# Body-powered partial finger prosthesis, left index

**Who it is for**
People who have lost the two outer joints of a finger but can still bend the hand knuckle. Hand clinics order it from our catalogue, made to the wearer's measures, and fit it themselves.

**What it must do**
- Curl when the wearer bends the knuckle, and straighten by itself with the hand held any way up. No battery.
- Bend 90° at each of two joints, and be fully shut before the knuckle reaches 85° of its 90°.
- Close round uneven objects, and hold smooth ones.
- Carry 0.3 kg at the fingertip.
- Survive 20 N pressed on the pad of the straight finger, and 10 N against its side.

**Fit (first wearer)**
- Stump: 18 mm thick near its end, 19.5 mm at its root; its end lies 51 mm from the knuckle's axis.
- Skin that may be covered, from the stump's end: 32.5 mm at the back, 27 mm at the palm, 21 mm at the web. The fitting sheet gives the points between.
- Fingertip 111 mm from the knuckle's axis, within 2 mm, to match the other hand.
- At most 26 mm across over the stump and 22 mm at the joints, to clear the next finger.
- At most 25 g in all.

**Use and service**
- Worn all day on skin, with sweat and hand washing, at 0 to 40 °C.
- On and off with the other hand alone.
- The clinic resets closing and straightening with small hand tools, without taking the joints apart.
- Standard bought hardware.

**Business**
- 100 a year, every one a different size.
- Making cost at most €80, labour included.
- We are a two-person 3D-printing workshop. Our printers cannot run soft plastics, and no tool that serves a single wearer may cost more than a few euros.

## Design

## Where the joints go, and what they carry

The fingertip lies 60 mm past the stump's end. A foot for the stump and a hinge fork need 10.8 mm of that. I put the base hinge there, the tip hinge 24 mm further on, and leave 25 mm for the fingertip: 51.2 + 10.8 + 24 + 25 = 111 mm from the knuckle.

The middle of the pad is 43.3 mm from the base pin and 19.3 mm from the tip pin.

- **Payload:** 3 N × 43.3 = 130 N mm at the base hinge.
- **Press:** 20 N × 43.3 = 866 N mm, backward, against a stop.
- **Stump:** the wall grips from 15.3 mm below the pin, over 28 mm at the back and 18 mm on the side that a knock loads. The press puts 20 × 58.6 / 28 = 42 N on the back rim, and 42 + 20 = 62 N on the palm side near the stump's end. The knock puts 10 × 58.6 / 18 = 33 N on the side.

## Carrying the knuckle's motion into two joints

| Question | Chosen | Alternative | Why it loses |
|---|---|---|---|
| Drive | One tendon over the knuckle to a wrist anchor | Rigid bars outside the hinges | A 17 mm fork, two 2 mm bars and 1.3 mm caps make 23.6 mm; the limit is 22 |
| Sharing the bend | Both hinges on one tendon | A tendon for each hinge | When one segment meets an object, its tendon stops the knuckle and the other segment too |
| Return | Rubber cords | Steel torsion springs on the pins | A change of pull needs another spring, with the hinge apart |
| Stump fit | Soft socket on a hard knuckle | One hard piece | The 42 N would bear on the skin through a hard edge |
| Soft pieces | Printed moulds | Metal moulds | A metal socket mould would serve one wearer and break the cost aim |

## The tendon's levers and length

The tendon runs on the palm side of both pins, turns through the base knuckle, leaves at its back and crosses the hand knuckle to the wrist link. Its arm is 6.2 mm at the base pin and 2.5 mm at the tip pin with the finger straight.

The payload needs 130 / 6.2 = 21 N. That gives the tip 21 × 2.5 = 52 N mm against the pad's 3 × 19.3 = 58, so the tip rests on its stop in a pinch. The two bends in the base knuckle turn the line through about 190°. At a friction of 0.15 they raise the pull to 35 N at the link. I rate the system at 45 N.

A 0.6 mm braided line of 100 lb has about ten times that strength; the plastic under it is the limit. Round faces of 2.4 mm radius in the finger give 45 / (2.4 × 0.6) = 31 MPa. The link's mouth has a 3 mm radius and sees 25 MPa.

Over 90° the hand knuckle draws an estimated 23.7 mm of line. The hinges use 13.9 and 6.9 mm. The finger should therefore shut at about 75°, with 3 mm to spare. A bridge over the groove in the middle segment sets the tip's share: its land runs 5.5 mm toward the tip.

## Straightening against gravity

Each 1.5 mm cord passes 3.6 mm behind its pin and wraps into a groove in the tongue's round end. The base cord gives 1.5 N × 3.6 = 5.4 N mm, against an estimated 2.2 of weight and 0.5 of friction. The tip cord gives 1.6 × 3.6 = 5.8 N mm.

The base hinge starts to move at 5.4 / 6.2 = 0.9 N of tendon and the tip at 5.8 / 2.5 = 2.3 N, so the base leads.

## Hinges that stop at straight

Both hinges share one layout: an 8.8 mm tongue between cheeks 10 mm apart. Raised washers of 0.45 mm leave 0.15 mm a side and keep the rubbing radius small.

At straight, a shoulder on the tongue's back meets the knuckle's hood in the plane of the pin, about 6.3 mm from it. The press makes 866 / 6.3 = 137 N there, on about 11.6 mm²: 12 MPa. The 2 × 16 mm pin bears over 3.2 mm in each cheek, at 137 / (2 × 2 × 3.2) = 11 MPa. To get that length inside a 17 mm fork, the pin's ends sit in bosses within hollow soft plugs. At 90° the tongue's palm face lands on the fork's floor.

## Anchoring at the wrist

The link is a slim hexagonal rod, 85.5 mm long, hooked on a 3 mm cord bracelet. Its screw holds the line while the length is tried on the wearer. A stopper knot then takes the full pull: 45 N on a 2.6 mm knot over a 1 mm bore is 10 MPa. The spare line is stored inside the rod.

## Pieces and how they are made

| Piece | Material | Process | What that asks of the shape |
|---|---|---|---|
| Base knuckle, tip knuckle | PLA | Filament printed upright, drilled | A flat end to stand on; straight bores where a drill must reach |
| Middle segment | PLA | Filament printed on its side, drilled | Flat sides; layers along the finger |
| Wrist link | PLA | Filament printed lying, drilled | One flat shared by rod and hook; layers along the pull |
| Socket | TPU | Injected by hand in a resin-printed mould | Split lengthwise, with a core from each end |
| Tip cover | TPU | Same | Split between nail and pad; the lip strips off its core |
| Bumper, 4 plugs | TPU | Same | Two plates, parted at the widest line |
| 2 pins ISO 2338, 4 set screws ISO 4766 M2.5 × 5 | Stainless steel | Bought | 2.1 mm pilots; the screws form their own thread |
| Cords, line, bracelet | Rubber, braid | Bought | Round faces and knot seats |

## Putting it together, and resetting it

1. Drill the printed pieces, run each screw in once, and file the washers until the hinges swing freely.
2. Thread both rubber cords into the middle segment and slide on the bumper.
3. Pin on the base knuckle, then the tip knuckle.
4. Tension the base cord and drive its screw. Knot and thread the tendon, then drive the two tip screws.
5. Press in the plugs; snap on the socket and the tip cover.
6. Feed the tendon into the link and hook the link to the bracelet. Set the length on the wearer, then tie the stopper knot, pull it home and drive the screw.

The base cord's screw slants up 18° toward the palm, so a driver passes over the socket's lip. Tweezers reach the cord's tail through the socket. The tip cord is set with the cover off, and the tendon at the link.

## Against the brief

- **Self-straightening:** met by calculation, 5.4 N mm, or 4.3 in the softest rubber, against 2.7 at the base hinge. Rubber ages, so test it over time.
- **90° at each joint:** met, between hard stops.
- **Shut before 85°:** about 75° by estimate; to be tested on the wearer.
- **Uneven and smooth objects:** uneven ones met by the layout, since the shared tendon lets one joint go on after the other stops. The studded pad's grip is to be tested.
- **0.3 kg:** the pull is 35 N, or 37 with the return cord and the finger's weight, of the rated 45 N. Whether the PLA faces stand it at 40 °C isn't shown; their creep has to be worked out. Comfort is to be tested.
- **20 N press, 10 N knock:** the press's 12 MPa on the hinge's plastic is low for PLA, which bears about 50; the pin's bending and the knock's stresses must be worked out before release. The soft socket may let the finger tilt about 6° under the press; to be tested.
- **Stump and skin limits:** met; the bore is 18 to 19.5 mm, and the rim lies at 32.5, 27 and 21 mm.
- **Fingertip at 111 mm:** met, 111 mm.
- **Width:** met, 23.2 mm of 26 at most over the stump and 19.6 mm of 22 at the joints.
- **Mass:** not shown. The aim is 18 g of the 25 allowed; the pieces' volumes are still to be added up.
- **Sweat, washing, 0 to 40 °C:** the steel is stainless; wear trials are to be done. Skin contact is open: the TPU needs a skin-safe grade, and the rubber tail at the stump's end a check for latex allergy. PLA softens in a hot car, so wearers must be warned.
- **One-handed fitting:** to be tested. The hook's 2.2 mm mouth snaps over the 3 mm cord.
- **Resetting with small tools:** met. Replacing the tip cord is harder: the bumper covers its knot, and slides off only with a hinge pin out.
- **Standard bought hardware:** met; pins and screws are ISO sizes.
- **Cost:** not costed. Printed moulds, no metal tooling and bought pins, screws and cords serve it. Labour and parts must be priced against €80, and each wearer's mould against a few euros.
- **100 a year, all different:** bore, rim and lengths are set for each wearer; the hours per finger are yet to be counted.

Two more weak spots stay open. The tendon slides on bare PLA, and a 100 N pull would press the finger's round faces at 69 MPa and could groove them. There is also no overload spring, so the wearer's knuckle stops with the finger and sets the grip by feel. Before release the faces need hard liners, or the tendon an overload spring; the model has neither yet.

design.py (build123d, millimetres) builds the pieces and their assembly, and ends with product, the parts list, where each made piece names the folder of its shop programs. Its other words: bodies: what moves as one, the first standing still; joins: how the copies of a body hold; joints: a tree, each at 0 in the pose drawn; holds_by: the pair that keeps a setting, or hand, or load; stops: copies that meet at the end of a range; couples: gears, screws, belts and cables; cables: drawn only; order: each copy with the way it comes from, and how far; show: about six seconds of the product at work; stands: false if it is held, hung or bolted down; mounted: what a wall, door or bench holds; hosted: borne by the machine named in part_of; part_of: the larger machine; in_place: wound, tied or threaded where it sits; carries: the load of its use; yearly: how many are made in a year; spec: the ratings, loads, sizes and flows of such a product; drives: what moves each axis; tools: tool points with their payload.

FILE: design.py
"""Body-powered prosthesis for a left index finger: two pinned hinges, one tendon, two return cords."""

import math

from build123d import *


# The finger stands along z, with its back toward -y and the thumb side toward +x.
BASE_HEIGHT = 164
STUMP_LENGTH = 62  # the wearer's hand knuckle to the base hinge
MIDDLE_LENGTH = 24
TIP_LENGTH = 25
BASE_BEND = 90
TIP_BEND = 90
KNUCKLE_BEND = 90

# Both hinges
PIN_D, PIN_LENGTH = 2, 16
PIN_PLAY = 0.1  # in the tongue
TONGUE_WIDTH = 8.8
TONGUE_R = 5.2
BACK_HEIGHT = 7.25
HUB_R, HUB_Y = 2.4, -0.2  # the floor of the cords' groove round each pin
FORK_WIDTH = 10
FORK_R = 5.6
CHEEK_R = 6.4
CHEEK_X = 8.5
CHEEK_ROUND, CHEEK_INNER_ROUND = 1.9, 0.8
WASHER_R = 2.5
WASHER_HEIGHT = 0.45  # leaves 0.15 on each side of the tongue, and is filed until the hinge swings freely
LEAD_IN = 0.3
SNAP_RAMP = 25  # degrees from the axis, on which a soft lip rides over a ridge
SOFT_PLAY = 0.05  # between a soft piece and its seat
SOFT_GRIP = 0.2  # on the radius, by which a soft lip or stem is tight

# Hinge plug
PLUG_BORE = 6.4
PLUG_FLOOR = 6.7  # from the middle of the fork
BOSS_R, BOSS_FOOT_R = 1.8, 2.5  # a boss on that floor carries the end of the pin, and the plug is hollow over it
PLUG_BEAD, PLUG_BEAD_LENGTH = 0.4, 0.7  # a bead on the stem locks in a groove of the seat
PLUG_HEAD_R = 4.5
PLUG_SEAT = 0.5
PLUG_CROWN, PLUG_RIM = 1.3, 0.4

# Cords and their clamps
CORD_X = 2  # each cord runs this far to one side of the middle
TENDON_D = 0.6  # braided line of 100 lb
TENDON_TUNNEL = 1.5
TENDON_BEND = 2.4  # radius of every face in the finger that the tendon slides over: 31 MPa at the rated pull
TENDON_KNOT_D = 2.6
ELASTIC_D, ELASTIC_TUNNEL = 1.5, 2
ELASTIC_ARM = 3.6  # from the pin, on the back side
ELASTIC_PULL = 1.5  # N at twice its free length (natural rubber, shear modulus 0.5 MPa)
# Fitted, the elastics are 33.5 and 31 from knot to screw, and pull 1.5 and 1.6 N; in full bend they are 2.25 and 2.4 times their free length.
# The base one gives 5.4 N mm (4.3 in the softest rubber), against 2.2 of the finger's weight and 0.5 of friction at the pin.
BASE_ELASTIC_FREE, TIP_ELASTIC_FREE = 17, 15
KNOT_D, KNOT_POCKET = 3.2, 3.4  # of each elastic
CORD_TAIL = 4  # of the tip elastic, left beyond its tunnel for adjustment
TUNNEL_BEND = 4.5
GROOVE_EASE = 0.1  # a groove is this much wider than its tunnel
SCREW_D, SCREW_LENGTH, SCREW_PITCH = 2.5, 5, 0.45
SCREW_POINT = 1.5
SCREW_PILOT = 2.1  # 0.85 d, clear of the screw's root of 1.95; each screw forms its thread before its cord goes in, so that the clamping can be felt
SCREW_SLOT, SCREW_SLOT_DEPTH = 0.4, 0.9
RELIEF_D, RELIEF_LENGTH = 2.8, 1.5  # round the screw's point; its flat floor is the cord's seat, level with the tunnel's wall
DRIVER_BORE = 2.8
SQUEEZE = 0.4  # share of its diameter that a cord keeps under its screw

# Base knuckle, from the base pin
FOOT_R = 9.75
SEAM_Z = -7
FOOT_Z = -12.2
NECK_R = 7.6
RIDGE_R = 8.9
RIDGE_Z, RIDGE_LAND = -9.8, 0.7
RIDGE_RELEASE = 15  # slope of the face that the lip holds on: the press on the pad opens the lip by half its depth, and a thumbnail peels it off
FUNNEL, FOOT_FUNNEL = 1.3, 1.8  # below the tip's neck and above the foot's
DISH_R, DISH_Z = 7.2, -10.8  # the foot's underside is dished for the end of the stump, and sanded smooth
TAIL_R, TAIL_Z, TAIL_ARC = 4.8, -9.8, 100  # a groove in the dish, with its roof at this height, takes the base elastic's tail
HOOD_CORNER = (7.2, 6.1)
HOOD_BACK = 7.15
BLOCK_WIDTH = 10
BLOCK_PROUD = 0.2  # beyond the socket, so that the tendon clears it
BLOCK_CROWN = 0.4
GUSSET, GUSSET_Y = 2, -4.5
RAMP_BLEND = (2, 0.8)  # the ramp curves out of the block's face: so far up, and so far in
TUNNEL_X, TUNNEL_Z = 1.5, -9.1  # the tendon's, across the foot
EXIT_X, EXIT_Z = 1.2, -9.6
EXIT_D, EXIT_DEPTH = 2.3, 2
SADDLE_Y = 5.8  # centre of the round face over which the tendon leaves the foot on the palm side
# The base elastic is set with the socket on: its screw slants up to the palm side, over the socket's lip, and its tail is drawn through the socket's mouth.
BASE_SCREW_Z, BASE_SCREW_SLANT = -9.1, 18

# Socket: its bores and depths are the wearer's measures
BORE_END, BORE_MOUTH = 18, 19.5
SOCKET_WALL, RIM_WALL = 2.5, 1.35
SOCKET_SHOULDER = 6
DEPTH_BACK, DEPTH_PALM, DEPTH_SCALLOP = 32.5, 27, 21
# The rim's depth below the end of the stump, at every 30 degrees from the thumb side toward the palm; the scallop clears the web of the hand.
RIM_DEPTHS = (30.5, 29.5, 28.5, DEPTH_PALM, 24, DEPTH_SCALLOP, 22.5, 27.5, 31, DEPTH_BACK, 32, 31.5)
# A soft ledge carries the foot and rounds the dish out into the bore. Below it the wall grips the stump over 28 at the back, 22.5 at the palm and 16.5 all round.
LEDGE_LAND, BORE_Z = 0.8, -15.3
NOTCH_PLAY = 0.25

# Middle segment, from the base pin
BACK_ARCH = 11
WAIST_LENGTH = 5.6
WAIST_BACK, WAIST_PALM = 5.5, 4.9
WAIST_FLARE = 0.5
DIMPLE_R, DIMPLE_DEPTH = 2.2, 0.8
BRIDGE_Y, BRIDGE_Z, BRIDGE_LAND = 2.8, 12.2, 5.5  # crown of the round-ended bridge that keeps the tendon in its groove; its land, from this height toward the tip, sets the stroke
TENDON_CHANNEL = 1.2  # the groove's width, and its height under the bridge; narrow, since the bridge spans it across the layers
GROOVE_END_Y = 4  # the groove's floor at the base pin
BASE_KNOT = (-1.8, -ELASTIC_ARM, MIDDLE_LENGTH + 0.6)
TIP_KNOT = (-1.6, 3.2, MIDDLE_LENGTH / 2 + 0.5)

# Bumper
BUMPER_R = 9
BUMPER_LENGTH = 10.2
BUMPER_END_R = 7.9
BUMPER_PALM = 7
BUMPER_BAND, BUMPER_RELIEF = 3.2, (-1, 4.4)  # the palm side is cut back to this band, between these y, to pass both knuckles

# Tip knuckle and cover, from the tip pin
TIP_R = 7.4
HOOD_X = 8.2
COVER_Z = 7.6
TIP_NECK_R, TIP_RIDGE_R = 5.5, 5.9  # the ridge is ramped on both sides: the cover pulls off with 20 to 40 N
TIP_RIDGE_Z = 9.2  # foot of its lower ramp
PRY_WIDTH, PRY_HEIGHT = 4, 1  # a notch for a thumbnail in the cover's rim and in the socket's lip, on the palm side
POST_Z, POST_TOP = 11.6, 17
POST_WIDTH, POST_DEPTH, POST_ROUND = 9.4, 7.2, 1.6
POST_CORD_Y = 0.9
TIP_SCREW_Z = 14.2
TIP_SADDLE_Z, TIP_SLOT_ANGLE = 11.5, 55  # the tendon leaves the post over a round face, and swings this far in a slot
DOME_ROUND = 5.6
TAIL_ROOM, TAIL_ROOM_DRAFT = 4.5, 14  # above the post, for the ends of the cords
NAIL_Y, NAIL_Z, NAIL_R, NAIL_TILT = -6.6, 13.5, 10, 4
PAD_Y, PAD_Z, PAD_TILT = 6.1, 13.5, 14
STUD_D, STUD_HEIGHT, STUD_PITCH = 0.8, 0.3, 1.3
STUD_ROWS = (2, 2, 3, 3, 3, 2, 1)  # studs to each side of the middle one

# Wrist link, from its nose
LINK_FLATS = 6.8
LINK_RIDGE = 0.6  # the blunted ridge along the back and the underside
LINK_LENGTH = 85.5
NOSE_ROUND, NOSE_ARCH = 2, 3.5  # radii of its nose: all round, and from flank to flank
LINK_BORE, LINK_BORE_Y = 1, -1.5  # toward the back, which leaves room for the mouth on the palm side
TRUMPET_R = 3  # the mouth over which the tendon swings through 83 degrees: 25 MPa at the rated pull
# The screw holds the tendon while its length is tried on the wearer. A stopper knot is then tied at the mark and drawn into a cup behind the screw,
# where it bears the whole pull without friction: 10 MPa at the rated pull, 22 at 100 N. Its tail lifts it out again, and is stored between the windows.
LINK_SCREW, LINK_SCREW_Y = 7, 3  # along the link, and the mouth of its pilot hole in the underside
LINK_WINDOWS = ((12.5, 22), (53, 61))
WINDOW_WIDTH, WINDOW_FLOOR = 3, -1.3
WINDOW_CHAMFER_Y = 2.3  # their edges are broken square to the facets, since they lie on the skin
STORE_D = 2.4
HOOK_NECK, HOOK_TAPER, HOOK_WIDTH = 9, 4.5, 5.4
HOOK_EDGE, HOOK_ROUND = 1.1, 2.5
HOOK_FROM_END = 5.8
HOOK_R, HOOK_BACK = 5.9, -4.3  # the head's depth
HOOK_EYE, HOOK_EYE_LENGTH, HOOK_DROP = 3.2, 3.8, 4  # an oval eye beside a back 6.7 deep: 15 MPa at the rated pull
HOOK_MOUTH, HOOK_SLANT, HOOK_FLARE = 2.2, 35, 1.5  # the mouth snaps over the cord, and flares from a point this far out of the eye's centre
LINK_NOSE_AT = (-13.8, -15, BASE_HEIGHT - 52)
LINK_SWING, LINK_RISE = 16, 5

# Bracelet: its way round the wrist, from its knot through the hook and back
BRACELET_D = 3
BRACELET_KNOT = (-33, 25, BRACELET_D)
BRACELET_THUMB_SIDE = [(-19, 23.5, 2), (-5, 16.5, 1.7), (3.5, 3, 3), (-1.5, -8, 9.5), (-12, -14, 18), (-24, -17.5, 28)]
BRACELET_FAR_SIDE = [(-48, -18, 33.5), (-61, -13, 28.5), (-67, -2, 19.5), (-64, 12, 11), (-51, 22, 5.5)]

# Rating at the fingertip
PAYLOAD_KG = 0.3
# The tendon's arms are 6.2 at the base hinge and 2.5 at the tip's. The payload asks 21 N at the base, which gives the tip 52 N mm
# against the pad's 58, so the tip stays on its stop in a pinch; with the friction of both bends that is 35 N at the link.
TENDON_PULL = 45  # N, rated
PRESS, KNOCK = 20, 10  # N on the pad of the straight finger, and against its side

CHEEK_IN = FORK_WIDTH / 2
BOSS_X = PIN_LENGTH / 2 + SOFT_PLAY
PLUG_BEAD_R = PLUG_BORE / 2 + PLUG_BEAD
PLUG_HEAD_Z = CHEEK_X - PLUG_FLOOR
SOCKET_R = max(BORE_END / 2, RIDGE_R) + SOCKET_WALL
MOUTH_R = BORE_MOUTH / 2 + RIM_WALL
MOUTH_Z = DISH_Z - DEPTH_BACK - 1
LEDGE_Z = FOOT_Z - SOFT_PLAY
BLOCK_Y = -SOCKET_R - BLOCK_PROUD
RAMP_RUN = 1 / math.tan(math.radians(SNAP_RAMP))
TIP_RAMP = (TIP_RIDGE_R - TIP_NECK_R) * RAMP_RUN
WAIST_Z = MIDDLE_LENGTH / 2
LINK_CORNER = LINK_FLATS / math.sqrt(3)
HOOK_FLANK = HOOK_WIDTH - LINK_FLATS / 2
EYE_Z = HOOK_FROM_END - LINK_LENGTH
FROM_BOTTOM = (Align.CENTER, Align.CENTER, Align.MIN)
FROM_TOP = (Align.CENTER, Align.CENTER, Align.MAX)

BASE_AT = Location((0, 0, BASE_HEIGHT))
TIP_AT = Location((0, 0, BASE_HEIGHT + MIDDLE_LENGTH))
LINK_AT = Location(LINK_NOSE_AT, (-LINK_RISE, LINK_SWING, 0))

# Centres (y, z) of the round faces that the tendon bends over
BASE_SADDLE = (SADDLE_Y, TUNNEL_Z + (TENDON_TUNNEL - GROOVE_EASE) / 2 + TENDON_BEND)
BRIDGE_TOP, BRIDGE, BRIDGE_FOOT = ((BRIDGE_Y + TENDON_BEND, BRIDGE_Z + share * BRIDGE_LAND) for share in (1, 0.5, 0))
TIP_SADDLE = (POST_CORD_Y + (TENDON_TUNNEL - GROOVE_EASE) / 2 + TENDON_BEND, TIP_SADDLE_Z)

# The cords' tunnels, corner to corner
EXIT_CORNER = Vector(TUNNEL_X, BLOCK_Y - TENDON_TUNNEL / 2 + LEAD_IN, TUNNEL_Z)
LINK_MOUTH = (LINK_AT * Location((0, LINK_BORE_Y, 0))).position
EXIT_WAY = (LINK_MOUTH - BASE_AT.position - EXIT_CORNER).normalized()
BASE_TENDON_WAY = [(TUNNEL_X, SADDLE_Y - TENDON_TUNNEL / 2, TUNNEL_Z), EXIT_CORNER, EXIT_CORNER + EXIT_WAY * 2 * TENDON_BEND]
TIP_ELASTIC_WAY = [(CORD_X, -ELASTIC_ARM, PIN_D), (CORD_X, -ELASTIC_ARM, TONGUE_R + 0.7), (-CORD_X, POST_CORD_Y, POST_Z - 0.7), (-CORD_X, POST_CORD_Y, POST_TOP + 1)]
TIP_TENDON_KNOT = (CORD_X, POST_CORD_Y, POST_TOP + math.sqrt(TENDON_KNOT_D**2 - TENDON_TUNNEL**2) / 2)
LINK_TENDON_KNOT = (0, WINDOW_FLOOR, -LINK_WINDOWS[0][0])
BASE_ELASTIC_OUT = (-CORD_X, -ELASTIC_ARM, 0)
TIP_ELASTIC_OUT = (CORD_X, -ELASTIC_ARM, MIDDLE_LENGTH)
TAIL_FROM = math.degrees(math.atan2(-ELASTIC_ARM, -CORD_X))

# The four clamps: the middle of the seat, the way to the screw's slot, and how far that way the mouth lies
ELASTIC_SEAT, TENDON_SEAT, LINK_SEAT = ((d + GROOVE_EASE) / 2 for d in (ELASTIC_TUNNEL, TENDON_TUNNEL, LINK_BORE))
BASE_CLAMP = (Vector(-CORD_X, -ELASTIC_ARM - ELASTIC_SEAT, BASE_SCREW_Z), Vector(0, 1, 0).rotate(Axis.X, BASE_SCREW_SLANT), SCREW_LENGTH + ELASTIC_D * SQUEEZE)
TIP_ELASTIC_CLAMP = (Vector(-CORD_X, POST_CORD_Y + ELASTIC_SEAT, TIP_SCREW_Z), Vector(0, -1, 0), POST_CORD_Y + ELASTIC_SEAT + POST_DEPTH / 2)
TIP_TENDON_CLAMP = (Vector(CORD_X, POST_CORD_Y + TENDON_SEAT, TIP_SCREW_Z), Vector(0, -1, 0), POST_CORD_Y + TENDON_SEAT + POST_DEPTH / 2)
LINK_CLAMP = (Vector(0, LINK_BORE_Y - LINK_SEAT, -LINK_SCREW), Vector(0, 1, 0), LINK_SEAT - LINK_BORE_Y + LINK_SCREW_Y)


def placed(place, point):
    return tuple((place * Location(point)).position)


def pointing(at, way):
    return Location(Plane(at, z_dir=way))


def tightened(seat, way, mouth, cord_d):
    """The place of a set screw that squeezes its cord on the seat."""
    return pointing(seat + way * (SCREW_LENGTH + cord_d * SQUEEZE), way)


def outline(plane, *corners):
    with BuildSketch(plane) as sketch:
        with BuildLine():
            Polyline(*corners, close=True)
        make_face()
    return sketch.sketch


def tunnel(way, d, bend=TUNNEL_BEND):
    """Cuts a round tunnel along the corners of way."""
    with BuildLine() as path:
        FilletPolyline(*way, radius=bend)
    with BuildSketch(Plane(way[0], z_dir=Vector(way[1]) - Vector(way[0]))) as section:
        Circle(d / 2)
    sweep(section.sketch, path.wire(), mode=Mode.SUBTRACT)


def bore(at, along, d, depth):
    with Locations(pointing(at, along)):
        Cylinder(d / 2, depth, align=FROM_BOTTOM, mode=Mode.SUBTRACT)


def lead_in(at, along, d):
    """Chamfers the mouth of a bore."""
    with Locations(pointing(at, along)):
        Cone(d / 2 + LEAD_IN, d / 2 - LEAD_IN, 2 * LEAD_IN, align=FROM_BOTTOM, mode=Mode.SUBTRACT)


def clamp(seat, way, mouth):
    """Cuts the seat, the relief and the pilot hole of a set screw."""
    bore(seat, way, RELIEF_D, RELIEF_LENGTH)
    bore(seat, way, SCREW_PILOT, mouth)
    lead_in(seat + way * mouth, -way, SCREW_PILOT)


def tendon_groove(x, width, saddle, *corners, land=0):
    """Cuts a groove within the corners (y, z), and leaves standing the round face that the tendon bends over, or two with a land between them."""
    with BuildSketch(Plane.YZ.offset(x)) as section:
        with BuildLine():
            Polyline(*corners, close=True)
        make_face()
        with Locations(saddle):
            if land:
                SlotCenterToCenter(land, 2 * TENDON_BEND, rotation=90, mode=Mode.SUBTRACT)
            else:
                Circle(TENDON_BEND, mode=Mode.SUBTRACT)
    extrude(section.sketch, width / 2, both=True, mode=Mode.SUBTRACT)


# The hard pieces, printed in PLA


def fork(way):
    """Cheeks, pocket, washers, plug seats and pin hole of a knuckle whose fork opens toward way * z."""
    with BuildSketch() as cheeks:
        with Locations(*[(side * (CHEEK_IN + CHEEK_X) / 2, 0) for side in (-1, 1)]):
            Rectangle(CHEEK_X - CHEEK_IN, CHEEK_R, align=(Align.CENTER, Align.MIN))
        for x, radius in ((CHEEK_X, CHEEK_ROUND), (CHEEK_IN, CHEEK_INNER_ROUND)):
            fillet([v for v in cheeks.vertices() if math.isclose(abs(v.X), x) and math.isclose(v.Y, CHEEK_R)], radius)
    revolve(cheeks.sketch, Axis.X)

    # The hood stops the tongue at straight, the floor in full bend.
    with BuildSketch(Plane.YZ) as pocket:
        Circle(FORK_R)
        with BuildLine():
            far = 2 * CHEEK_R
            Polyline((-far, 0), (0, 0), (0, -way * TONGUE_R), (far, -way * TONGUE_R), (far, way * far), (-far, way * far), close=True)
        make_face()
    extrude(pocket.sketch, CHEEK_IN, both=True, mode=Mode.SUBTRACT)

    washer = [(CHEEK_IN, 0), (CHEEK_IN, WASHER_R + WASHER_HEIGHT), (CHEEK_IN - WASHER_HEIGHT, WASHER_R), (CHEEK_IN - WASHER_HEIGHT, 0)]
    seat = [(BOSS_X, 0), (BOSS_X, BOSS_R), (PLUG_FLOOR, BOSS_FOOT_R), (PLUG_FLOOR, PLUG_BEAD_R), (PLUG_FLOOR + PLUG_BEAD_LENGTH, PLUG_BEAD_R),
            (PLUG_FLOOR + PLUG_BEAD_LENGTH + PLUG_BEAD, PLUG_BORE / 2), (CHEEK_X - PLUG_SEAT, PLUG_BORE / 2), (CHEEK_X, PLUG_HEAD_R), (SOCKET_R, PLUG_HEAD_R + LEAD_IN), (SOCKET_R, 0)]
    for side in (-1, 1):
        revolve(outline(Plane.XY, *[(side * x, r) for x, r in washer]), Axis.X)
        revolve(outline(Plane.XY, *[(side * x, r) for x, r in seat]), Axis.X, mode=Mode.SUBTRACT)
        lead_in((side * BOSS_X, 0, 0), (-side, 0, 0), PIN_D)
    bore((-CHEEK_X, 0, 0), (1, 0, 0), PIN_D, 2 * CHEEK_X)


def four_arcs(z, corner, side, back):
    """A section of the base knuckle: four arcs between the corners, through the sides, the back and the palm."""
    x, y = corner
    with BuildSketch(Plane.XY.offset(z)) as section:
        with BuildLine():
            for way in (-1, 1):
                ThreePointArc((way * x, -way * y), (way * side, 0), (way * x, way * y))
                ThreePointArc((way * x, way * y), (0, way * back), (-way * x, way * y))
        make_face()
    return section.sketch


def block_section(z, y, gusset):
    """A section of the tendon block: a crowned face, and sides that flare by gusset."""
    half = BLOCK_WIDTH / 2
    with BuildSketch(Plane.XY.offset(z)) as section:
        with BuildLine():
            face = ThreePointArc((-half, y + BLOCK_CROWN), (0, y), (half, y + BLOCK_CROWN))
            Polyline(face @ 1, (half + gusset, GUSSET_Y), (-half - gusset, GUSSET_Y), face @ 0)
        make_face()
    return section.sketch


def foot_ridge(play=0):
    """The foot's outline (r, z) from its neck down: the face that the socket's lip holds on, the ridge and its lead-in."""
    crest = RIDGE_Z - (RIDGE_R - NECK_R) * math.tan(math.radians(RIDGE_RELEASE))
    ridge, land = RIDGE_R + play, crest - RIDGE_LAND
    return [(NECK_R, RIDGE_Z + play), (ridge, crest + play), (ridge, land), (ridge - (land - FOOT_Z) / RAMP_RUN, FOOT_Z - play)]


def make_base_knuckle():
    foot_corner = Vector(HOOD_CORNER).normalized() * FOOT_R
    with BuildPart() as knuckle:
        loft([four_arcs(SEAM_Z, (foot_corner.X, foot_corner.Y), FOOT_R, FOOT_R), four_arcs(0, HOOD_CORNER, HOOD_X, HOOD_BACK)], ruled=True)

        # Foot: funnel, neck, and the ridge that the socket's lip snaps over
        revolve(outline(Plane.XZ, (0, SEAM_Z), (NECK_R + FOOT_FUNNEL, SEAM_Z), (NECK_R, SEAM_Z - FOOT_FUNNEL), *foot_ridge(), (0, FOOT_Z)), Axis.Z)

        # Tendon block, and the ramp from it to the hood
        extrude(block_section(FOOT_Z, BLOCK_Y, 0), SEAM_Z - FOOT_Z, dir=(0, 0, 1))
        loft([block_section(SEAM_Z, BLOCK_Y, GUSSET), block_section(SEAM_Z + RAMP_BLEND[0], BLOCK_Y + RAMP_BLEND[1], GUSSET), block_section(0, LEAD_IN - BACK_HEIGHT, GUSSET)])
        fork(1)

        # The tendon turns into the foot over a saddle, and out of the block in a bend that points at the link.
        floor = TUNNEL_Z - TENDON_SEAT
        tendon_groove(TUNNEL_X, 2 * TENDON_SEAT, BASE_SADDLE, (SADDLE_Y - 1, floor), (SADDLE_Y, floor), (NECK_R, RIDGE_Z + LEAD_IN), (SOCKET_R, SEAM_Z),
                      (SOCKET_R, 1 - TONGUE_R), (SADDLE_Y, 1 - TONGUE_R), (SADDLE_Y - 1, BASE_SADDLE[1]))
        tunnel(BASE_TENDON_WAY, TENDON_TUNNEL, TENDON_BEND + TENDON_TUNNEL / 2)
        for at, d in (((EXIT_X, BLOCK_Y - GROOVE_EASE, EXIT_Z), EXIT_D), ((TUNNEL_X, BLOCK_Y + EXIT_DEPTH, TUNNEL_Z), 2 * TENDON_D)):
            with BuildSketch(Plane.XZ.shift_origin((at[0], 0, at[2])).offset(-at[1])):
                Circle(d / 2)
        loft(mode=Mode.SUBTRACT)

        # The dish for the stump
        with BuildSketch(Plane.XZ):
            with BuildLine():
                dish = TangentArc((0, DISH_Z), (DISH_R, FOOT_Z), tangent=(1, 0))
                Polyline(dish @ 1, (0, FOOT_Z), dish @ 0)
            make_face()
        revolve(axis=Axis.Z, mode=Mode.SUBTRACT)

        # The base elastic's tunnel, and the groove for its tail
        bore((-CORD_X, -ELASTIC_ARM, FOOT_Z), (0, 0, 1), ELASTIC_TUNNEL, -FOOT_Z)
        with BuildSketch(Plane.XZ.rotated((0, 0, TAIL_FROM - TAIL_ARC))):
            with Locations((TAIL_R, TAIL_Z)):
                Rectangle(ELASTIC_D + GROOVE_EASE, TAIL_Z - FOOT_Z, align=(Align.CENTER, Align.MAX))
        revolve(axis=Axis.Z, revolution_arc=TAIL_ARC, mode=Mode.SUBTRACT)

        # Its screw, and a trough for the driver in the floor of the fork
        clamp(*BASE_CLAMP)
        seat, way, mouth = BASE_CLAMP
        with BuildSketch(Plane(seat + way * mouth, x_dir=(1, 0, 0), z_dir=way)):
            with Locations((0, -DRIVER_BORE / 2)):
                SlotCenterToCenter(DRIVER_BORE, DRIVER_BORE, rotation=90)
        extrude(amount=FOOT_R, mode=Mode.SUBTRACT)
    return knuckle.part


def middle_section(play=0):
    """Across the bar: flat sides and palm, an arched back."""
    with BuildSketch() as section:
        with Locations((0, BACK_ARCH - BACK_HEIGHT)):
            Circle(BACK_ARCH + play)
        with Locations((0, TONGUE_R + play)):
            Rectangle(TONGUE_WIDTH + 2 * play, 2 * BACK_ARCH, align=(Align.CENTER, Align.MAX), mode=Mode.INTERSECT)
    return section.sketch


def waist(play=0):
    """Cuts the notches in the back and the palm, and the dimples in both sides, that hold the bumper."""
    top, floor = WAIST_LENGTH / 2 - play, WAIST_LENGTH / 2 - WAIST_FLARE - play
    for inside, outside in ((-WAIST_BACK - play, -BACK_HEIGHT - 1), (WAIST_PALM + play, TONGUE_R + 1)):
        notch = outline(Plane.YZ, (inside, WAIST_Z - floor), (inside, WAIST_Z + floor), (outside, WAIST_Z + top), (outside, WAIST_Z - top))
        extrude(notch, TONGUE_WIDTH, both=True, mode=Mode.SUBTRACT)
    for side in (-1, 1):
        with Locations(pointing((side * (TONGUE_WIDTH / 2 + play), 0, WAIST_Z), (-side, 0, 0))):
            Cone(DIMPLE_R - play, DIMPLE_R - DIMPLE_DEPTH - play, DIMPLE_DEPTH, align=FROM_BOTTOM, mode=Mode.SUBTRACT)


def make_middle_segment():
    with BuildPart() as middle:
        with Locations((0, 0, 0), (0, 0, MIDDLE_LENGTH)):
            Cylinder(TONGUE_R, TONGUE_WIDTH, rotation=(0, 90, 0))
        chamfer(middle.edges().filter_by(GeomType.CIRCLE), LEAD_IN)
        extrude(middle_section(), MIDDLE_LENGTH)
        waist()
        for z in (0, MIDDLE_LENGTH):
            bore((-TONGUE_WIDTH / 2, 0, z), (1, 0, 0), PIN_D + PIN_PLAY, TONGUE_WIDTH)
            for side in (-1, 1):
                lead_in((side * TONGUE_WIDTH / 2, 0, z), (-side, 0, 0), PIN_D + PIN_PLAY)

        # Each elastic wraps into a groove in its round end.
        for (x, _, z), align in ((BASE_ELASTIC_OUT, Align.MAX), (TIP_ELASTIC_OUT, Align.MIN)):
            with BuildSketch(Plane.YZ.offset(x)):
                with Locations((0, z)):
                    Rectangle(2 * FORK_R, FORK_R, align=(Align.CENTER, align))
                with Locations((HUB_Y, z)):
                    Circle(HUB_R, mode=Mode.SUBTRACT)
            extrude(amount=ELASTIC_SEAT, both=True, mode=Mode.SUBTRACT)

        # Base elastic: from its knot in the far end, through the whole length
        bore(BASE_ELASTIC_OUT, (0, 0, 1), ELASTIC_TUNNEL, BASE_KNOT[2])
        bore(Vector(BASE_KNOT) - (0, 0, KNOT_D / 2), (0, 0, 1), KNOT_POCKET, KNOT_D)
        with BuildSketch(Plane.XY.offset(MIDDLE_LENGTH)):
            with Locations((BASE_KNOT[0], -ELASTIC_ARM - KNOT_POCKET / 2)):
                SlotCenterToCenter(KNOT_POCKET, KNOT_POCKET, rotation=90)
        extrude(amount=TONGUE_R, mode=Mode.SUBTRACT)

        # Tip elastic: from its knot in the palm side, slanting to the back of the tip pin
        bore(Vector(TIP_KNOT) - (0, KNOT_D / 2, 0), (0, 1, 0), KNOT_POCKET, TONGUE_R)
        slant = Vector(TIP_ELASTIC_OUT) - Vector(TIP_KNOT)
        bore(TIP_KNOT, slant, ELASTIC_TUNNEL, slant.length + ELASTIC_TUNNEL / 2)

        # Tendon: a groove along the palm side, bridged at the waist, and level with the hub at the tip pin
        hub, floor = HUB_Y + HUB_R, BRIDGE_Y - TENDON_CHANNEL
        tendon_groove(CORD_X, TENDON_CHANNEL, BRIDGE, (GROOVE_END_Y, -TONGUE_R), (GROOVE_END_Y, 0), (floor, WAIST_Z - WAIST_LENGTH / 2), (floor, BRIDGE_TOP[1]), (hub, MIDDLE_LENGTH),
                      (FORK_R, MIDDLE_LENGTH), (FORK_R, -TONGUE_R), land=BRIDGE_LAND)
    return middle.part


def tip_ridge(play=0):
    """The outline (r, z) that the cover sits on: funnel, neck, and a ridge between two ramps."""
    neck, ridge = TIP_NECK_R + play, TIP_RIDGE_R + play
    return [(0, COVER_Z), (TIP_NECK_R + FUNNEL, COVER_Z), (neck, COVER_Z + FUNNEL), (neck, TIP_RIDGE_Z), (ridge, TIP_RIDGE_Z + TIP_RAMP),
            (ridge, POST_Z - TIP_RAMP), (neck, POST_Z + play), (0, POST_Z + play)]


def make_tip_knuckle():
    with BuildPart() as knuckle:
        with BuildSketch():
            Ellipse(HOOD_X, BACK_HEIGHT)
        with BuildSketch(Plane.XY.offset(COVER_Z)):
            Circle(TIP_R)
        loft()
        revolve(outline(Plane.XZ, *tip_ridge()), Axis.Z)

        # The post clamps both cords, and keeps the cover from turning.
        with BuildSketch(Plane.XY.offset(POST_Z)):
            RectangleRounded(POST_WIDTH, POST_DEPTH, POST_ROUND)
        extrude(amount=POST_TOP - POST_Z)
        chamfer(knuckle.edges().group_by(Axis.Z)[-1], LEAD_IN)
        fork(-1)

        # The tendon lies close to the pin while the tip is straight, and swings out in its slot as the tip curls.
        slant, wall = math.radians(TIP_SLOT_ANGLE), POST_CORD_Y - TENDON_SEAT
        leaves = Vector(TIP_SADDLE) - Vector(math.cos(slant), math.sin(slant)) * (TENDON_BEND - GROOVE_EASE)
        out = leaves + Vector(math.sin(slant), -math.cos(slant)) * TIP_R
        tendon_groove(CORD_X, 2 * TENDON_SEAT, TIP_SADDLE, (wall, TIP_SADDLE_Z + LEAD_IN), (TIP_SADDLE[0], TIP_SADDLE_Z + LEAD_IN), leaves, out, (out.X, TONGUE_R - 1), (POST_CORD_Y, TONGUE_R - 1))
        bore((CORD_X, POST_CORD_Y, TIP_SADDLE_Z), (0, 0, 1), TENDON_TUNNEL, POST_TOP - TIP_SADDLE_Z)
        tunnel(TIP_ELASTIC_WAY, ELASTIC_TUNNEL)
        clamp(*TIP_TENDON_CLAMP)
        clamp(*TIP_ELASTIC_CLAMP)
    return knuckle.part


def link_section(z, flank, back, palm, facet, rounding):
    """Across the link: a flat to print on, a flank, and four facets (across, deep) that blend into the back and the underside."""
    flat, (across, deep) = -LINK_FLATS / 2, facet
    with BuildSketch(Plane.XY.offset(z)) as section:
        with BuildLine():
            Polyline((flat, back + deep), (flat + across, back), (flank - across, back), (flank, back + deep),
                     (flank, palm - deep), (flank - across, palm), (flat + across, palm), (flat, palm - deep), close=True)
        make_face()
        fillet(section.vertices().group_by(Axis.Y)[0] + section.vertices().group_by(Axis.Y)[-1], rounding)
    return section.sketch


def make_wrist_link():
    """From its nose down -z, with a ridge of the hexagon toward the back."""
    neck, hook_y, hook_z = HOOK_NECK - LINK_LENGTH, HOOK_BACK + HOOK_R, HOOK_R - LINK_LENGTH
    across, slope = (LINK_FLATS - LINK_RIDGE) / 2, math.tan(math.radians(30))
    ridge = LINK_CORNER - LINK_RIDGE / 2 * slope
    rod = link_section(neck + HOOK_TAPER, LINK_FLATS / 2, -ridge, ridge, (across, across * slope), LINK_RIDGE)
    head = link_section(neck, HOOK_FLANK, HOOK_BACK, hook_y + HOOK_R, (HOOK_EDGE, HOOK_EDGE), HOOK_ROUND)
    with BuildPart() as link:
        # The rod runs out into a round-ended head, which narrows on one side only, so that the link prints lying on the other.
        extrude(rod, -neck - HOOK_TAPER, dir=(0, 0, 1))
        loft([rod, head], ruled=True)
        extrude(head, neck - hook_z, dir=(0, 0, -1))
        end = split(Pos(0, 0, hook_z - neck) * head, Plane.XZ.offset(-hook_y), mode=Mode.PRIVATE)
        revolve(end, Axis((0, hook_y, hook_z), (1, 0, 0)), 180)

        # The nose is arched between the flanks, and stays full on the palm side, where the tendon bears.
        with BuildSketch(Plane.XZ):
            Rectangle(2 * LINK_FLATS, NOSE_ARCH, align=(Align.CENTER, Align.MAX))
            RectangleRounded(2 * LINK_CORNER, 3 * NOSE_ARCH, NOSE_ARCH, align=(Align.CENTER, Align.MAX), mode=Mode.SUBTRACT)
        extrude(amount=LINK_FLATS, both=True, mode=Mode.SUBTRACT)
        with BuildSketch(Plane.XZ):
            with BuildLine():
                nose = TangentArc((LINK_CORNER - NOSE_ROUND, 0), (LINK_CORNER, -NOSE_ROUND), tangent=(1, 0))
                Polyline(nose @ 1, (LINK_CORNER, 0), nose @ 0)
            make_face()
        revolve(axis=Axis.Z, mode=Mode.SUBTRACT)

        # The hook's eye and its mouth
        with BuildSketch(Plane.YZ):
            with Locations((HOOK_DROP, EYE_Z)):
                Ellipse(HOOK_EYE / 2, HOOK_EYE_LENGTH / 2)
            with Locations(Location((HOOK_DROP, EYE_Z), -HOOK_SLANT)):
                Rectangle(HOOK_MOUTH, 2 * LINK_FLATS, align=(Align.CENTER, Align.MIN))
                with Locations((0, HOOK_FLARE)):
                    Triangle(a=2 * LINK_FLATS, b=2 * LINK_FLATS, C=60, rotation=180, align=(Align.CENTER, Align.MAX))
        extrude(amount=LINK_FLATS, both=True, mode=Mode.SUBTRACT)

        # Two windows in the underside, and the bore between them that stores the tail
        for y, flare in ((WINDOW_FLOOR, 0), (WINDOW_CHAMFER_Y, -30)):
            with BuildSketch(Plane.ZX.offset(y)):
                for start, end in LINK_WINDOWS:
                    with Locations((-(start + end) / 2, 0)):
                        RectangleRounded(end - start, WINDOW_WIDTH, TENDON_D)
            extrude(amount=LINK_CORNER - y, taper=flare, mode=Mode.SUBTRACT)
        (cup_z, store_from), (store_to, _) = LINK_WINDOWS
        bore((0, 0, TENDON_D - store_from), (0, 0, -1), STORE_D, store_to - store_from + 2 * TENDON_D)

        # The tendon runs straight from the trumpet mouth, under its screw, to the cup of its knot.
        throat, cup = LINK_BORE / 2, TENDON_KNOT_D + 2 * SOFT_PLAY
        with BuildSketch(Plane.XZ.offset(-LINK_BORE_Y)):
            with BuildLine():
                trumpet = TangentArc((throat + TRUMPET_R, 0), (throat, -TRUMPET_R), tangent=(-1, 0))
                Polyline(trumpet @ 1, (throat, -cup_z), (0, -cup_z), (0, 0), trumpet @ 0)
            make_face()
        revolve(axis=Axis((0, LINK_BORE_Y, 0), (0, 0, 1)), mode=Mode.SUBTRACT)
        with BuildSketch(Plane.XZ.offset(-WINDOW_FLOOR)):
            with Locations((0, -cup_z - cup / 2)):
                SlotCenterToCenter(cup, cup, rotation=90)
            split(bisect_by=Plane.YZ)
        revolve(axis=Axis(LINK_TENDON_KNOT, (0, 0, 1)), mode=Mode.SUBTRACT)
        clamp(*LINK_CLAMP)
        bore((0, LINK_SCREW_Y, -LINK_SCREW), (0, 1, 0), DRIVER_BORE, LINK_CORNER)
    return link.part




def foot_room(top):
    """The socket's seat for the base knuckle, up to top: funnel, lip, the groove for the ridge, and the ledge under the foot."""
    lip, funnel = NECK_R - SOFT_GRIP, NECK_R + FOOT_FUNNEL
    with BuildPart() as room:
        revolve(outline(Plane.XZ, (0, top), (funnel, top), (funnel, SEAM_Z), (lip, SEAM_Z - FOOT_FUNNEL - SOFT_GRIP), (lip, RIDGE_Z + SOFT_PLAY),
                        *foot_ridge(SOFT_PLAY), (0, LEDGE_Z)), Axis.Z)
    return room.part


def stump_room(bottom):
    """The stump's tapered bore, from the ledge down to bottom."""
    with BuildPart() as room:
        with BuildSketch(Plane.XZ):
            with BuildLine():
                side = Polyline((DISH_R, LEDGE_Z - LEDGE_LAND), (DISH_R, LEDGE_Z), (0, LEDGE_Z), (0, bottom), (BORE_MOUTH / 2, bottom), (BORE_MOUTH / 2, MOUTH_Z), (BORE_END / 2, BORE_Z))
                TangentArc(side @ 1, side @ 0, tangent=side % 1)
            make_face()
        revolve(axis=Axis.Z)
    return room.part


def below_rim():
    step = 2 * math.pi / len(RIM_DEPTHS)
    inner, outer = (Edge.make_spline([Vector(r * math.cos(k * step), r * math.sin(k * step), DISH_Z - depth) for k, depth in enumerate(RIM_DEPTHS)],
                                     periodic=True, parameters=list(range(len(RIM_DEPTHS) + 1))) for r in (BORE_END / 2 - 1, max(SOCKET_R, MOUTH_R) + 2))
    return Solid.extrude(Face.make_surface_from_curves(inner, outer), (0, 0, -DEPTH_BACK))


def make_socket():
    with BuildPart() as socket:
        with BuildSketch(Plane.XZ):
            with BuildLine():
                side = Polyline((FOOT_R, SEAM_Z), (0, SEAM_Z), (0, MOUTH_Z), (MOUTH_R, MOUTH_Z), (SOCKET_R, SEAM_Z - SOCKET_SHOULDER))
                TangentArc(side @ 1, side @ 0, tangent=side % 1)
            make_face()
        revolve(axis=Axis.Z)
        add(foot_room(SEAM_Z + 1), mode=Mode.SUBTRACT)
        add(stump_room(MOUTH_Z - 1), mode=Mode.SUBTRACT)
        add(below_rim(), mode=Mode.SUBTRACT)

        # The notch round the tendon block keeps the socket from turning, and opens the lip so that the foot rolls in and out; the ledge below stays a closed ring.
        with Locations((0, -SOCKET_R, FOOT_Z - NOTCH_PLAY)):
            Box(BLOCK_WIDTH + 2 * NOTCH_PLAY, SOCKET_R, SOCKET_SHOULDER, align=FROM_BOTTOM, mode=Mode.SUBTRACT)

        # The thumbnail notch also clears the tendon on its saddle.
        with Locations((TUNNEL_X, SOCKET_R, SEAM_Z)):
            Box(PRY_WIDTH, SOCKET_R, 2 * PRY_HEIGHT, mode=Mode.SUBTRACT)
    return socket.part


def bumper_room():
    """The middle segment's waist, with a little play."""
    with BuildPart() as room:
        extrude(middle_section(SOFT_PLAY), MIDDLE_LENGTH)
        waist(SOFT_PLAY)
    return room.part


def make_bumper():
    low, high = WAIST_Z - BUMPER_LENGTH / 2, WAIST_Z + BUMPER_LENGTH / 2
    with BuildPart() as bumper:
        with BuildSketch(Plane.XZ):
            with BuildLine():
                ends = Polyline((BUMPER_END_R, low), (0, low), (0, high), (BUMPER_END_R, high))
                Bezier(ends @ 0, (BUMPER_R - LEAD_IN, low + LEAD_IN), (BUMPER_R, low + 2), (BUMPER_R, WAIST_Z))
                Bezier((BUMPER_R, WAIST_Z), (BUMPER_R, WAIST_Z + 2), (BUMPER_R - LEAD_IN, high - 1), ends @ 1)
            make_face()
        revolve(axis=Axis.Z)
        for way in (-1, 1):
            end, band = WAIST_Z + way * (BUMPER_LENGTH / 2 + LEAD_IN), WAIST_Z + way * BUMPER_BAND / 2
            relief = outline(Plane.YZ, (BUMPER_RELIEF[0], end), (BUMPER_RELIEF[1], band), (BUMPER_R, band - way * LEAD_IN), (BUMPER_R, end))
            extrude(relief, 2 * BUMPER_R, both=True, mode=Mode.SUBTRACT)
        split(bisect_by=Plane.XZ.offset(-BUMPER_PALM))
        add(bumper_room(), mode=Mode.SUBTRACT)
    return bumper.part


def nail_recess():
    """What the fingernail takes from the back of the cover: a flatter arch, with a crescent at its root."""
    with BuildPart() as recess:
        root = outline(Plane.YZ, (-TIP_R - 1, NAIL_Z - 2), (NAIL_Y + 3, NAIL_Z + 3.5), (NAIL_Y + 3, TIP_LENGTH), (-TIP_R - 1, TIP_LENGTH))
        extrude(root, TIP_R, both=True)
        with Locations(Location((0, NAIL_Y, NAIL_Z), (-NAIL_TILT, 0, 0))), Locations((0, NAIL_R, 0)):
            Cylinder(NAIL_R, 2 * TIP_LENGTH, mode=Mode.SUBTRACT)
    return recess.part


def cover_skin():
    with BuildPart() as skin:
        with Locations((0, 0, COVER_Z)):
            Cylinder(TIP_R, TIP_LENGTH - COVER_Z, align=FROM_BOTTOM)
        fillet(skin.edges().group_by(Axis.Z)[-1], DOME_ROUND)
        add(nail_recess(), mode=Mode.SUBTRACT)

        # The pad: a slanting flat on the palm side, set with studs for grip
        tilt, above = math.radians(PAD_TILT), TIP_LENGTH + 1
        flat = outline(Plane.YZ, (PAD_Y, PAD_Z), (PAD_Y + 2, PAD_Z - 2), (PAD_Y + 2, above), (PAD_Y - (above - PAD_Z) * math.tan(tilt), above))
        extrude(flat, TIP_R, both=True, mode=Mode.SUBTRACT)
        pad = Plane((0, PAD_Y, PAD_Z), x_dir=(-1, 0, 0), z_dir=(0, math.cos(tilt), math.sin(tilt)))
        studs = [(column * STUD_PITCH, row * STUD_PITCH) for row, reach in enumerate(STUD_ROWS, 1) for column in range(-reach, reach + 1)]
        with Locations(pad), Locations(*studs):
            Cone(STUD_D / 2, STUD_D / 4, STUD_HEIGHT, align=FROM_BOTTOM)
    return skin.part


def cover_room():
    """Funnel, lip, groove for the ridge, and a pocket on the post."""
    with BuildPart() as room:
        revolve(outline(Plane.XZ, *tip_ridge(SOFT_PLAY)), Axis.Z)
        with BuildSketch(Plane.XY.offset(POST_Z)):
            RectangleRounded(POST_WIDTH + 2 * SOFT_PLAY, POST_DEPTH + 2 * SOFT_PLAY, POST_ROUND)
        extrude(amount=POST_TOP - POST_Z)
        extrude(room.faces().sort_by(Axis.Z)[-1], TAIL_ROOM, taper=TAIL_ROOM_DRAFT)
    return room.part


def make_tip_cover():
    with BuildPart() as cover:
        add(cover_skin())
        add(cover_room(), mode=Mode.SUBTRACT)
        with Locations((0, TIP_R, COVER_Z)):
            Box(PRY_WIDTH, TIP_R, 2 * PRY_HEIGHT, mode=Mode.SUBTRACT)
    return cover.part


def make_hinge_plug():
    """Along z, from the floor of its seat; the top of its hollow traps the pin."""
    stem, rim, hollow = PLUG_BORE / 2 + SOFT_GRIP, PLUG_HEAD_R - SOFT_PLAY, BOSS_X - PLUG_FLOOR
    with BuildPart() as plug:
        with BuildSketch(Plane.XZ):
            with BuildLine():
                side = Polyline((0, PLUG_HEAD_Z + PLUG_CROWN), (0, hollow), (BOSS_R + SOFT_PLAY, hollow), (BOSS_FOOT_R + SOFT_PLAY, 0),
                                (PLUG_BORE / 2 - SOFT_GRIP, 0), (PLUG_BEAD_R, PLUG_BEAD_LENGTH), (stem, PLUG_BEAD_LENGTH + PLUG_BEAD - SOFT_GRIP),
                                (stem, PLUG_HEAD_Z - PLUG_SEAT + 2 * SOFT_PLAY), (rim, PLUG_HEAD_Z), (rim, PLUG_HEAD_Z + PLUG_RIM))
                TangentArc(side @ 0, side @ 1, tangent=(1, 0))
            make_face()
        revolve(axis=Axis.Z)
    return plug.part


# Bought


def make_hinge_pin():
    with BuildPart() as pin:
        Cylinder(PIN_D / 2, PIN_LENGTH, align=FROM_BOTTOM)
        chamfer(pin.edges().filter_by(GeomType.CIRCLE), PIN_D / 10)
    return pin.part


def make_set_screw():
    with BuildPart() as screw:
        Cylinder(SCREW_D / 2, SCREW_LENGTH, align=FROM_TOP)
        chamfer(screw.edges().group_by(Axis.Z)[0], (SCREW_D - SCREW_POINT) / 2)
        Box(SCREW_SLOT, SCREW_D, SCREW_SLOT_DEPTH, align=FROM_TOP, mode=Mode.SUBTRACT)
    return screw.part


def knotted_cord(knot, out):
    run = Vector(out) - Vector(knot)
    with BuildPart() as cord:
        with Locations(pointing(knot, run)):
            Sphere(KNOT_D / 2)
            Cylinder(ELASTIC_D / 2, run.length, align=FROM_BOTTOM)
    return cord.part


def make_base_elastic():
    return knotted_cord(BASE_KNOT, BASE_ELASTIC_OUT)


def make_tip_elastic():
    return knotted_cord(TIP_KNOT, TIP_ELASTIC_OUT)


def make_tendon_knot():
    """Each end of the tendon is knotted, pulled home behind its screw and then clamped"""
    with BuildPart() as knot:
        Sphere(TENDON_KNOT_D / 2)
    return knot.part


def make_bracelet():
    eye = [placed(LINK_AT, (x, HOOK_DROP, EYE_Z - (HOOK_EYE_LENGTH - BRACELET_D) / 4)) for x in (HOOK_FLANK, -LINK_FLATS / 2)]
    knot = Vector(BRACELET_KNOT)
    with BuildPart() as bracelet:
        with Locations(knot):
            Sphere(BRACELET_D)
        with BuildLine():
            cord = Spline(knot + (1, 0, 0), *BRACELET_THUMB_SIDE, *eye, *BRACELET_FAR_SIDE, knot - (1, 0, 0))
        with BuildSketch(Plane(cord @ 0, z_dir=cord % 0)):
            Circle(BRACELET_D / 2)
        sweep()
    return bracelet.part

if __name__ == "__main__":
    plug, pin, screw, knot = make_hinge_plug(), make_hinge_pin(), make_set_screw(), make_tendon_knot()
    assembly = Compound(children=[
        BASE_AT * make_socket(),  # Socket-1
        BASE_AT * make_base_knuckle(),  # Base knuckle-1
        BASE_AT * make_middle_segment(),  # Middle segment-1
        BASE_AT * make_bumper(),  # Bumper-1
        TIP_AT * make_tip_knuckle(),  # Tip knuckle-1
        TIP_AT * make_tip_cover(),  # Tip cover-1
        LINK_AT * make_wrist_link(),  # Wrist link-1
        Location() * make_bracelet(),  # Bracelet-1
        *[hinge * pointing((-PIN_LENGTH / 2, 0, 0), (1, 0, 0)) * pin for hinge in (BASE_AT, TIP_AT)],  # Hinge pin
        *[hinge * pointing((side * PLUG_FLOOR, 0, 0), (side, 0, 0)) * plug for hinge in (BASE_AT, TIP_AT) for side in (-1, 1)],  # Hinge plug
        BASE_AT * tightened(*BASE_CLAMP, ELASTIC_D) * screw,  # Set screw-1
        TIP_AT * tightened(*TIP_ELASTIC_CLAMP, ELASTIC_D) * screw,  # Set screw-2
        TIP_AT * tightened(*TIP_TENDON_CLAMP, TENDON_D) * screw,  # Set screw-3
        LINK_AT * tightened(*LINK_CLAMP, TENDON_D) * screw,  # Set screw-4
        BASE_AT * make_base_elastic(),  # Base elastic-1
        BASE_AT * make_tip_elastic(),  # Tip elastic-1
        TIP_AT * Location(TIP_TENDON_KNOT) * knot,  # Tendon knot-1
        LINK_AT * Location(LINK_TENDON_KNOT) * knot,  # Tendon knot-2
    ])

UP, DOWN, BACK, CURL = (0, 0, 1), (0, 0, -1), (0, -1, 0), (-1, 0, 0)
LINK_UP, LINK_UNDER = (tuple(way) for way in (Plane(LINK_AT).z_dir, Plane(LINK_AT).y_dir))
FINGERTIP = placed(TIP_AT, (0, PAD_Y - (TIP_LENGTH - PAD_Z) / 2 * math.tan(math.radians(PAD_TILT)), (PAD_Z + TIP_LENGTH) / 2))
HARD = {"material": "PLA", "finish": "#c9a88e plastic"}
SOFT = {"material": "TPU", "finish": "#46d41e plastic"}
ELASTIC = {"material": "rubber", "finish": "black rubber", "grams": 0.06}


def over(place, x, centre, angles):
    """The tendon's way over a round face about centre (y, z), at angles from the palm side toward the tip."""
    r = TENDON_BEND + TENDON_D / 2
    return [placed(place, (x, centre[0] + r * math.cos(math.radians(a)), centre[1] + r * math.sin(math.radians(a)))) for a in angles]


def under(place, seat, way, mouth, cord_d):
    """The middle of a cord under its screw."""
    return placed(place, seat + way * cord_d / 2)


EXIT_CENTRE = EXIT_CORNER + (Vector(0, 1, 0) + EXIT_WAY) * (TENDON_BEND + TENDON_TUNNEL / 2)
EXIT_BEND = [placed(BASE_AT, EXIT_CENTRE - (EXIT_WAY * math.cos(a) + Vector(0, math.sin(a), 0)).normalized() * (TENDON_BEND + TENDON_D / 2)) for a in map(math.radians, (0, 30, 60, 90))]
TAIL_LEVEL = TAIL_Z - ELASTIC_TUNNEL / 2
BASE_TAIL = [(-CORD_X, -ELASTIC_ARM, TAIL_LEVEL), *(Vector(TAIL_R, 0, TAIL_LEVEL).rotate(Axis.Z, TAIL_FROM - TAIL_ARC * k / 10) for k in range(1, 10, 2))]
TIP_ELASTIC_RUN = FilletPolyline(*TIP_ELASTIC_WAY, radius=TUNNEL_BEND).wire()

product = {
    "name": "Partial finger prosthesis",
    "yearly": 100,
    "pieces": {
        "Socket": {"folder": "socket", **SOFT},
        "Base knuckle": {"folder": "base_knuckle", **HARD},
        "Middle segment": {"folder": "middle_segment", **HARD},
        "Bumper": {"folder": "bumper", **SOFT},
        "Tip knuckle": {"folder": "tip_knuckle", **HARD},
        "Tip cover": {"folder": "tip_cover", **SOFT},
        "Hinge plug": {"folder": "hinge_plug", **SOFT},
        "Wrist link": {"folder": "wrist_link", **HARD},
        "Hinge pin": {"bought": f"ISO2338 {PIN_D}x{PIN_LENGTH}", "material": "stainless steel 304", "finish": "stainless steel"},
        "Set screw": {"bought": f"slotted set screw ISO 4766 M{SCREW_D} x {SCREW_LENGTH}", "material": "stainless steel 304", "finish": "stainless steel", "grams": 0.1,
                      "threads": [{"male": True, "d": SCREW_D, "pitch": -SCREW_PITCH, "from": [0, 0, 0], "to": [0, 0, -SCREW_LENGTH]}]},
        "Base elastic": {"bought": f"elastic cord {ELASTIC_D} mm, {ELASTIC_PULL} N at twice its length, {BASE_ELASTIC_FREE} free from its knot to the screw", **ELASTIC},
        "Tip elastic": {"bought": f"elastic cord {ELASTIC_D} mm, {ELASTIC_PULL} N at twice its length, {TIP_ELASTIC_FREE} free from its knot to the screw", **ELASTIC},
        "Tendon knot": {"bought": f"braided line {TENDON_D} mm, 100 lb, in a stopper knot", "material": "fabric", "finish": "light grey plastic", "grams": 0.02},
        "Bracelet": {"bought": f"bracelet of braided cord {BRACELET_D} mm", "material": "fabric", "finish": "black fabric", "grams": 1},
    },
    "bodies": {
        # In wear the link also swings a little on the bracelet, and lies on the back of the hand
        "wrist": ["Bracelet-1", "Wrist link-1", "Set screw-4", "Tendon knot-2"],
        "stump": ["Socket-1", "Base knuckle-1", "Hinge pin-1", "Hinge plug-1", "Hinge plug-2", "Set screw-1"],
        "middle": ["Middle segment-1", "Bumper-1", "Base elastic-1", "Tip elastic-1"],
        "tip": ["Tip knuckle-1", "Tip cover-1", "Hinge pin-2", "Hinge plug-3", "Hinge plug-4", "Set screw-2", "Set screw-3", "Tendon knot-1"],
    },
    "joins": [
        # The lips and the bumper are stretched over their ridges; each plug is warmed and pressed in until its bead locks.
        ["Socket-1", "Base knuckle-1", "snap"], ["Tip cover-1", "Tip knuckle-1", "snap"], ["Bumper-1", "Middle segment-1", "snap"],
        ["Hinge plug-1", "Base knuckle-1", "press"], ["Hinge plug-2", "Base knuckle-1", "press"],
        ["Hinge plug-3", "Tip knuckle-1", "press"], ["Hinge plug-4", "Tip knuckle-1", "press"],
        ["Bracelet-1", "Wrist link-1", "linked"],
    ],
    "joints": [
        # The input is the wearer's own knuckle, between the wrist that wears the bracelet and the stump that wears the socket.
        {"name": "hand knuckle", "type": "hinge", "on": "wrist", "moves": "stump", "at": placed(BASE_AT, (0, 0, -STUMP_LENGTH)), "axis": CURL, "range": [0, KNUCKLE_BEND],
         "hosted": True, "holds_by": "hand"},
        {"name": "base hinge", "type": "hinge", "on": "stump", "moves": "middle", "at": tuple(BASE_AT.position), "axis": CURL, "range": [0, BASE_BEND]},
        {"name": "tip hinge", "type": "hinge", "on": "middle", "moves": "tip", "at": tuple(TIP_AT.position), "axis": CURL, "range": [0, TIP_BEND]},
    ],
    "stops": [
        *[{"joint": "base hinge", "at": at, "between": ["Middle segment-1", "Base knuckle-1"]} for at in (0, BASE_BEND)],
        *[{"joint": "tip hinge", "at": at, "between": ["Tip knuckle-1", "Middle segment-1"]} for at in (0, TIP_BEND)],
    ],
    # In its 90 degrees the stump draws 23.7 of tendon, and the hinges give up 20.8: 13.9 at the base and 6.9 at the tip.
    # So the finger is shut at 75 degrees, with 3 of line to spare. On an object the wearer's knuckle stops with the finger, and sets the grip by feel.
    "couples": [
        {"follows": "base hinge", "drive": "hand knuckle", "ratio": BASE_BEND / KNUCKLE_BEND, "cable": True},
        {"follows": "tip hinge", "drive": "hand knuckle", "ratio": TIP_BEND / KNUCKLE_BEND, "cable": True},
    ],
    # The wearer powers it: it has no motor, supply, board or sensor.
    "drives": [],
    "cables": [
        # Tendon: from its knot and screw in the tip, past the palm side of both pins, out of the block and over the knuckle to its screw and knot in the link
        {"d": TENDON_D, "finish": "light grey plastic", "through": [
            ["tip", placed(TIP_AT, TIP_TENDON_KNOT)],
            ["tip", under(TIP_AT, *TIP_TENDON_CLAMP, TENDON_D)],
            *[["tip", at] for at in over(TIP_AT, CORD_X, TIP_SADDLE, (180, 205))],
            *[["middle", at] for at in over(BASE_AT, CORD_X, BRIDGE_TOP, (145, 180)) + over(BASE_AT, CORD_X, BRIDGE_FOOT, (180, 200))],
            *[["stump", at] for at in over(BASE_AT, TUNNEL_X, BASE_SADDLE, (15, -20, -55, -90)) + EXIT_BEND],
            *[["wrist", placed(LINK_AT, (0, LINK_BORE_Y, -depth))] for depth in (0, TRUMPET_R)],
            ["wrist", under(LINK_AT, *LINK_CLAMP, TENDON_D)],
            ["wrist", placed(LINK_AT, LINK_TENDON_KNOT)],
            *[["wrist", placed(LINK_AT, (0, 0, -depth))] for depth in (LINK_WINDOWS[0][1], LINK_WINDOWS[1][0])]]},
        # Base elastic, across the back of the base pin to its screw; its tail lies in the groove of the dish.
        {"d": ELASTIC_D, "finish": "black rubber", "through": [
            ["middle", placed(BASE_AT, BASE_ELASTIC_OUT), DOWN],
            ["stump", placed(BASE_AT, (-CORD_X, -ELASTIC_ARM, -TONGUE_R)), DOWN],
            ["stump", under(BASE_AT, *BASE_CLAMP, ELASTIC_D), DOWN],
            *[["stump", placed(BASE_AT, at)] for at in BASE_TAIL]]},
        # Tip elastic, across the back of the tip pin to its screw
        {"d": ELASTIC_D, "finish": "black rubber", "through": [
            ["middle", placed(BASE_AT, TIP_ELASTIC_OUT), UP],
            *[["tip", placed(TIP_AT, TIP_ELASTIC_RUN @ (k / 10))] for k in range(1, 8)],
            ["tip", under(TIP_AT, *TIP_ELASTIC_CLAMP, ELASTIC_D), UP],
            ["tip", placed(TIP_AT, (-CORD_X, POST_CORD_Y, POST_TOP + CORD_TAIL)), UP]]},
    ],
    "order": [
        # The cords are threaded as each knuckle goes on, and tensioned before their screws are driven.
        {"group": "finger", "steps": [
            {"put": ["Middle segment-1"]},
            {"put": ["Base elastic-1", "Tip elastic-1"], "in_place": "threaded"},
            {"put": ["Bumper-1"], "from": UP, "travel": 25},
            {"put": ["Base knuckle-1"], "from": DOWN, "travel": 15},
            {"put": ["Hinge pin-1"], "from": [1, 0, 0], "travel": 18},
            {"put": ["Tip knuckle-1"], "from": UP, "travel": 30},
            {"put": ["Hinge pin-2"], "from": [1, 0, 0], "travel": 18},
            {"put": ["Set screw-1"], "from": tuple(BASE_CLAMP[1]), "travel": 16},
            {"put": ["Tendon knot-1"], "in_place": "threaded"},
            {"put": ["Set screw-2", "Set screw-3"], "from": BACK, "travel": 15},
            {"put": ["Hinge plug-1", "Hinge plug-3"], "from": [-1, 0, 0], "travel": 20},
            {"put": ["Hinge plug-2", "Hinge plug-4"], "from": [1, 0, 0], "travel": 22},
            {"put": ["Socket-1"], "from": DOWN, "travel": 30},
            {"put": ["Tip cover-1"], "from": UP, "travel": 45}]},
        {"put": ["@finger"]},
        {"put": ["Wrist link-1"], "from": [-c for c in LINK_UP], "travel": 20},
        {"put": ["Tendon knot-2"], "in_place": "tied"},
        {"put": ["Set screw-4"], "from": LINK_UNDER, "travel": 8},
        {"put": ["Bracelet-1"], "in_place": "tied"},  # round the wrist; from then on the link hooks on and off it
    ],
    "show": [
        {"move": {"hand knuckle": KNUCKLE_BEND}, "seconds": 2.2}, {"move": {"hand knuckle": 0}, "seconds": 1.8},
        {"move": {"hand knuckle": 35}, "seconds": 1}, {"move": {"hand knuckle": 0}, "seconds": 1},
    ],
    "tools": [{"on": "Tip cover-1", "at": FINGERTIP, "payload_kg": PAYLOAD_KG}],
    "carries": [{"on": ["Tip cover-1"], "newtons": 10 * PAYLOAD_KG, "way": BACK}],
    "stands": False,
    "mounted": ["Bracelet-1", "Socket-1"],
    "part_of": "wearer's left hand",
    "spec": {
        "grams": 18,
        "loads": [{"on": "Wrist link-1", "newtons": TENDON_PULL, "way": LINK_UP, "at": placed(LINK_AT, Vector(LINK_TENDON_KNOT) + (0, 0, TENDON_KNOT_D / 2))},
                  {"on": "Tip cover-1", "newtons": PRESS, "way": BACK, "at": FINGERTIP},
                  {"on": "Tip cover-1", "newtons": KNOCK, "way": [-1, 0, 0], "at": FINGERTIP}],
        "work": [{"drive": "hand knuckle", "by": "finger", "out": "base hinge", "travel": BASE_BEND, "newtons": 10 * PAYLOAD_KG * (MIDDLE_LENGTH + TIP_LENGTH)}],
    },
}
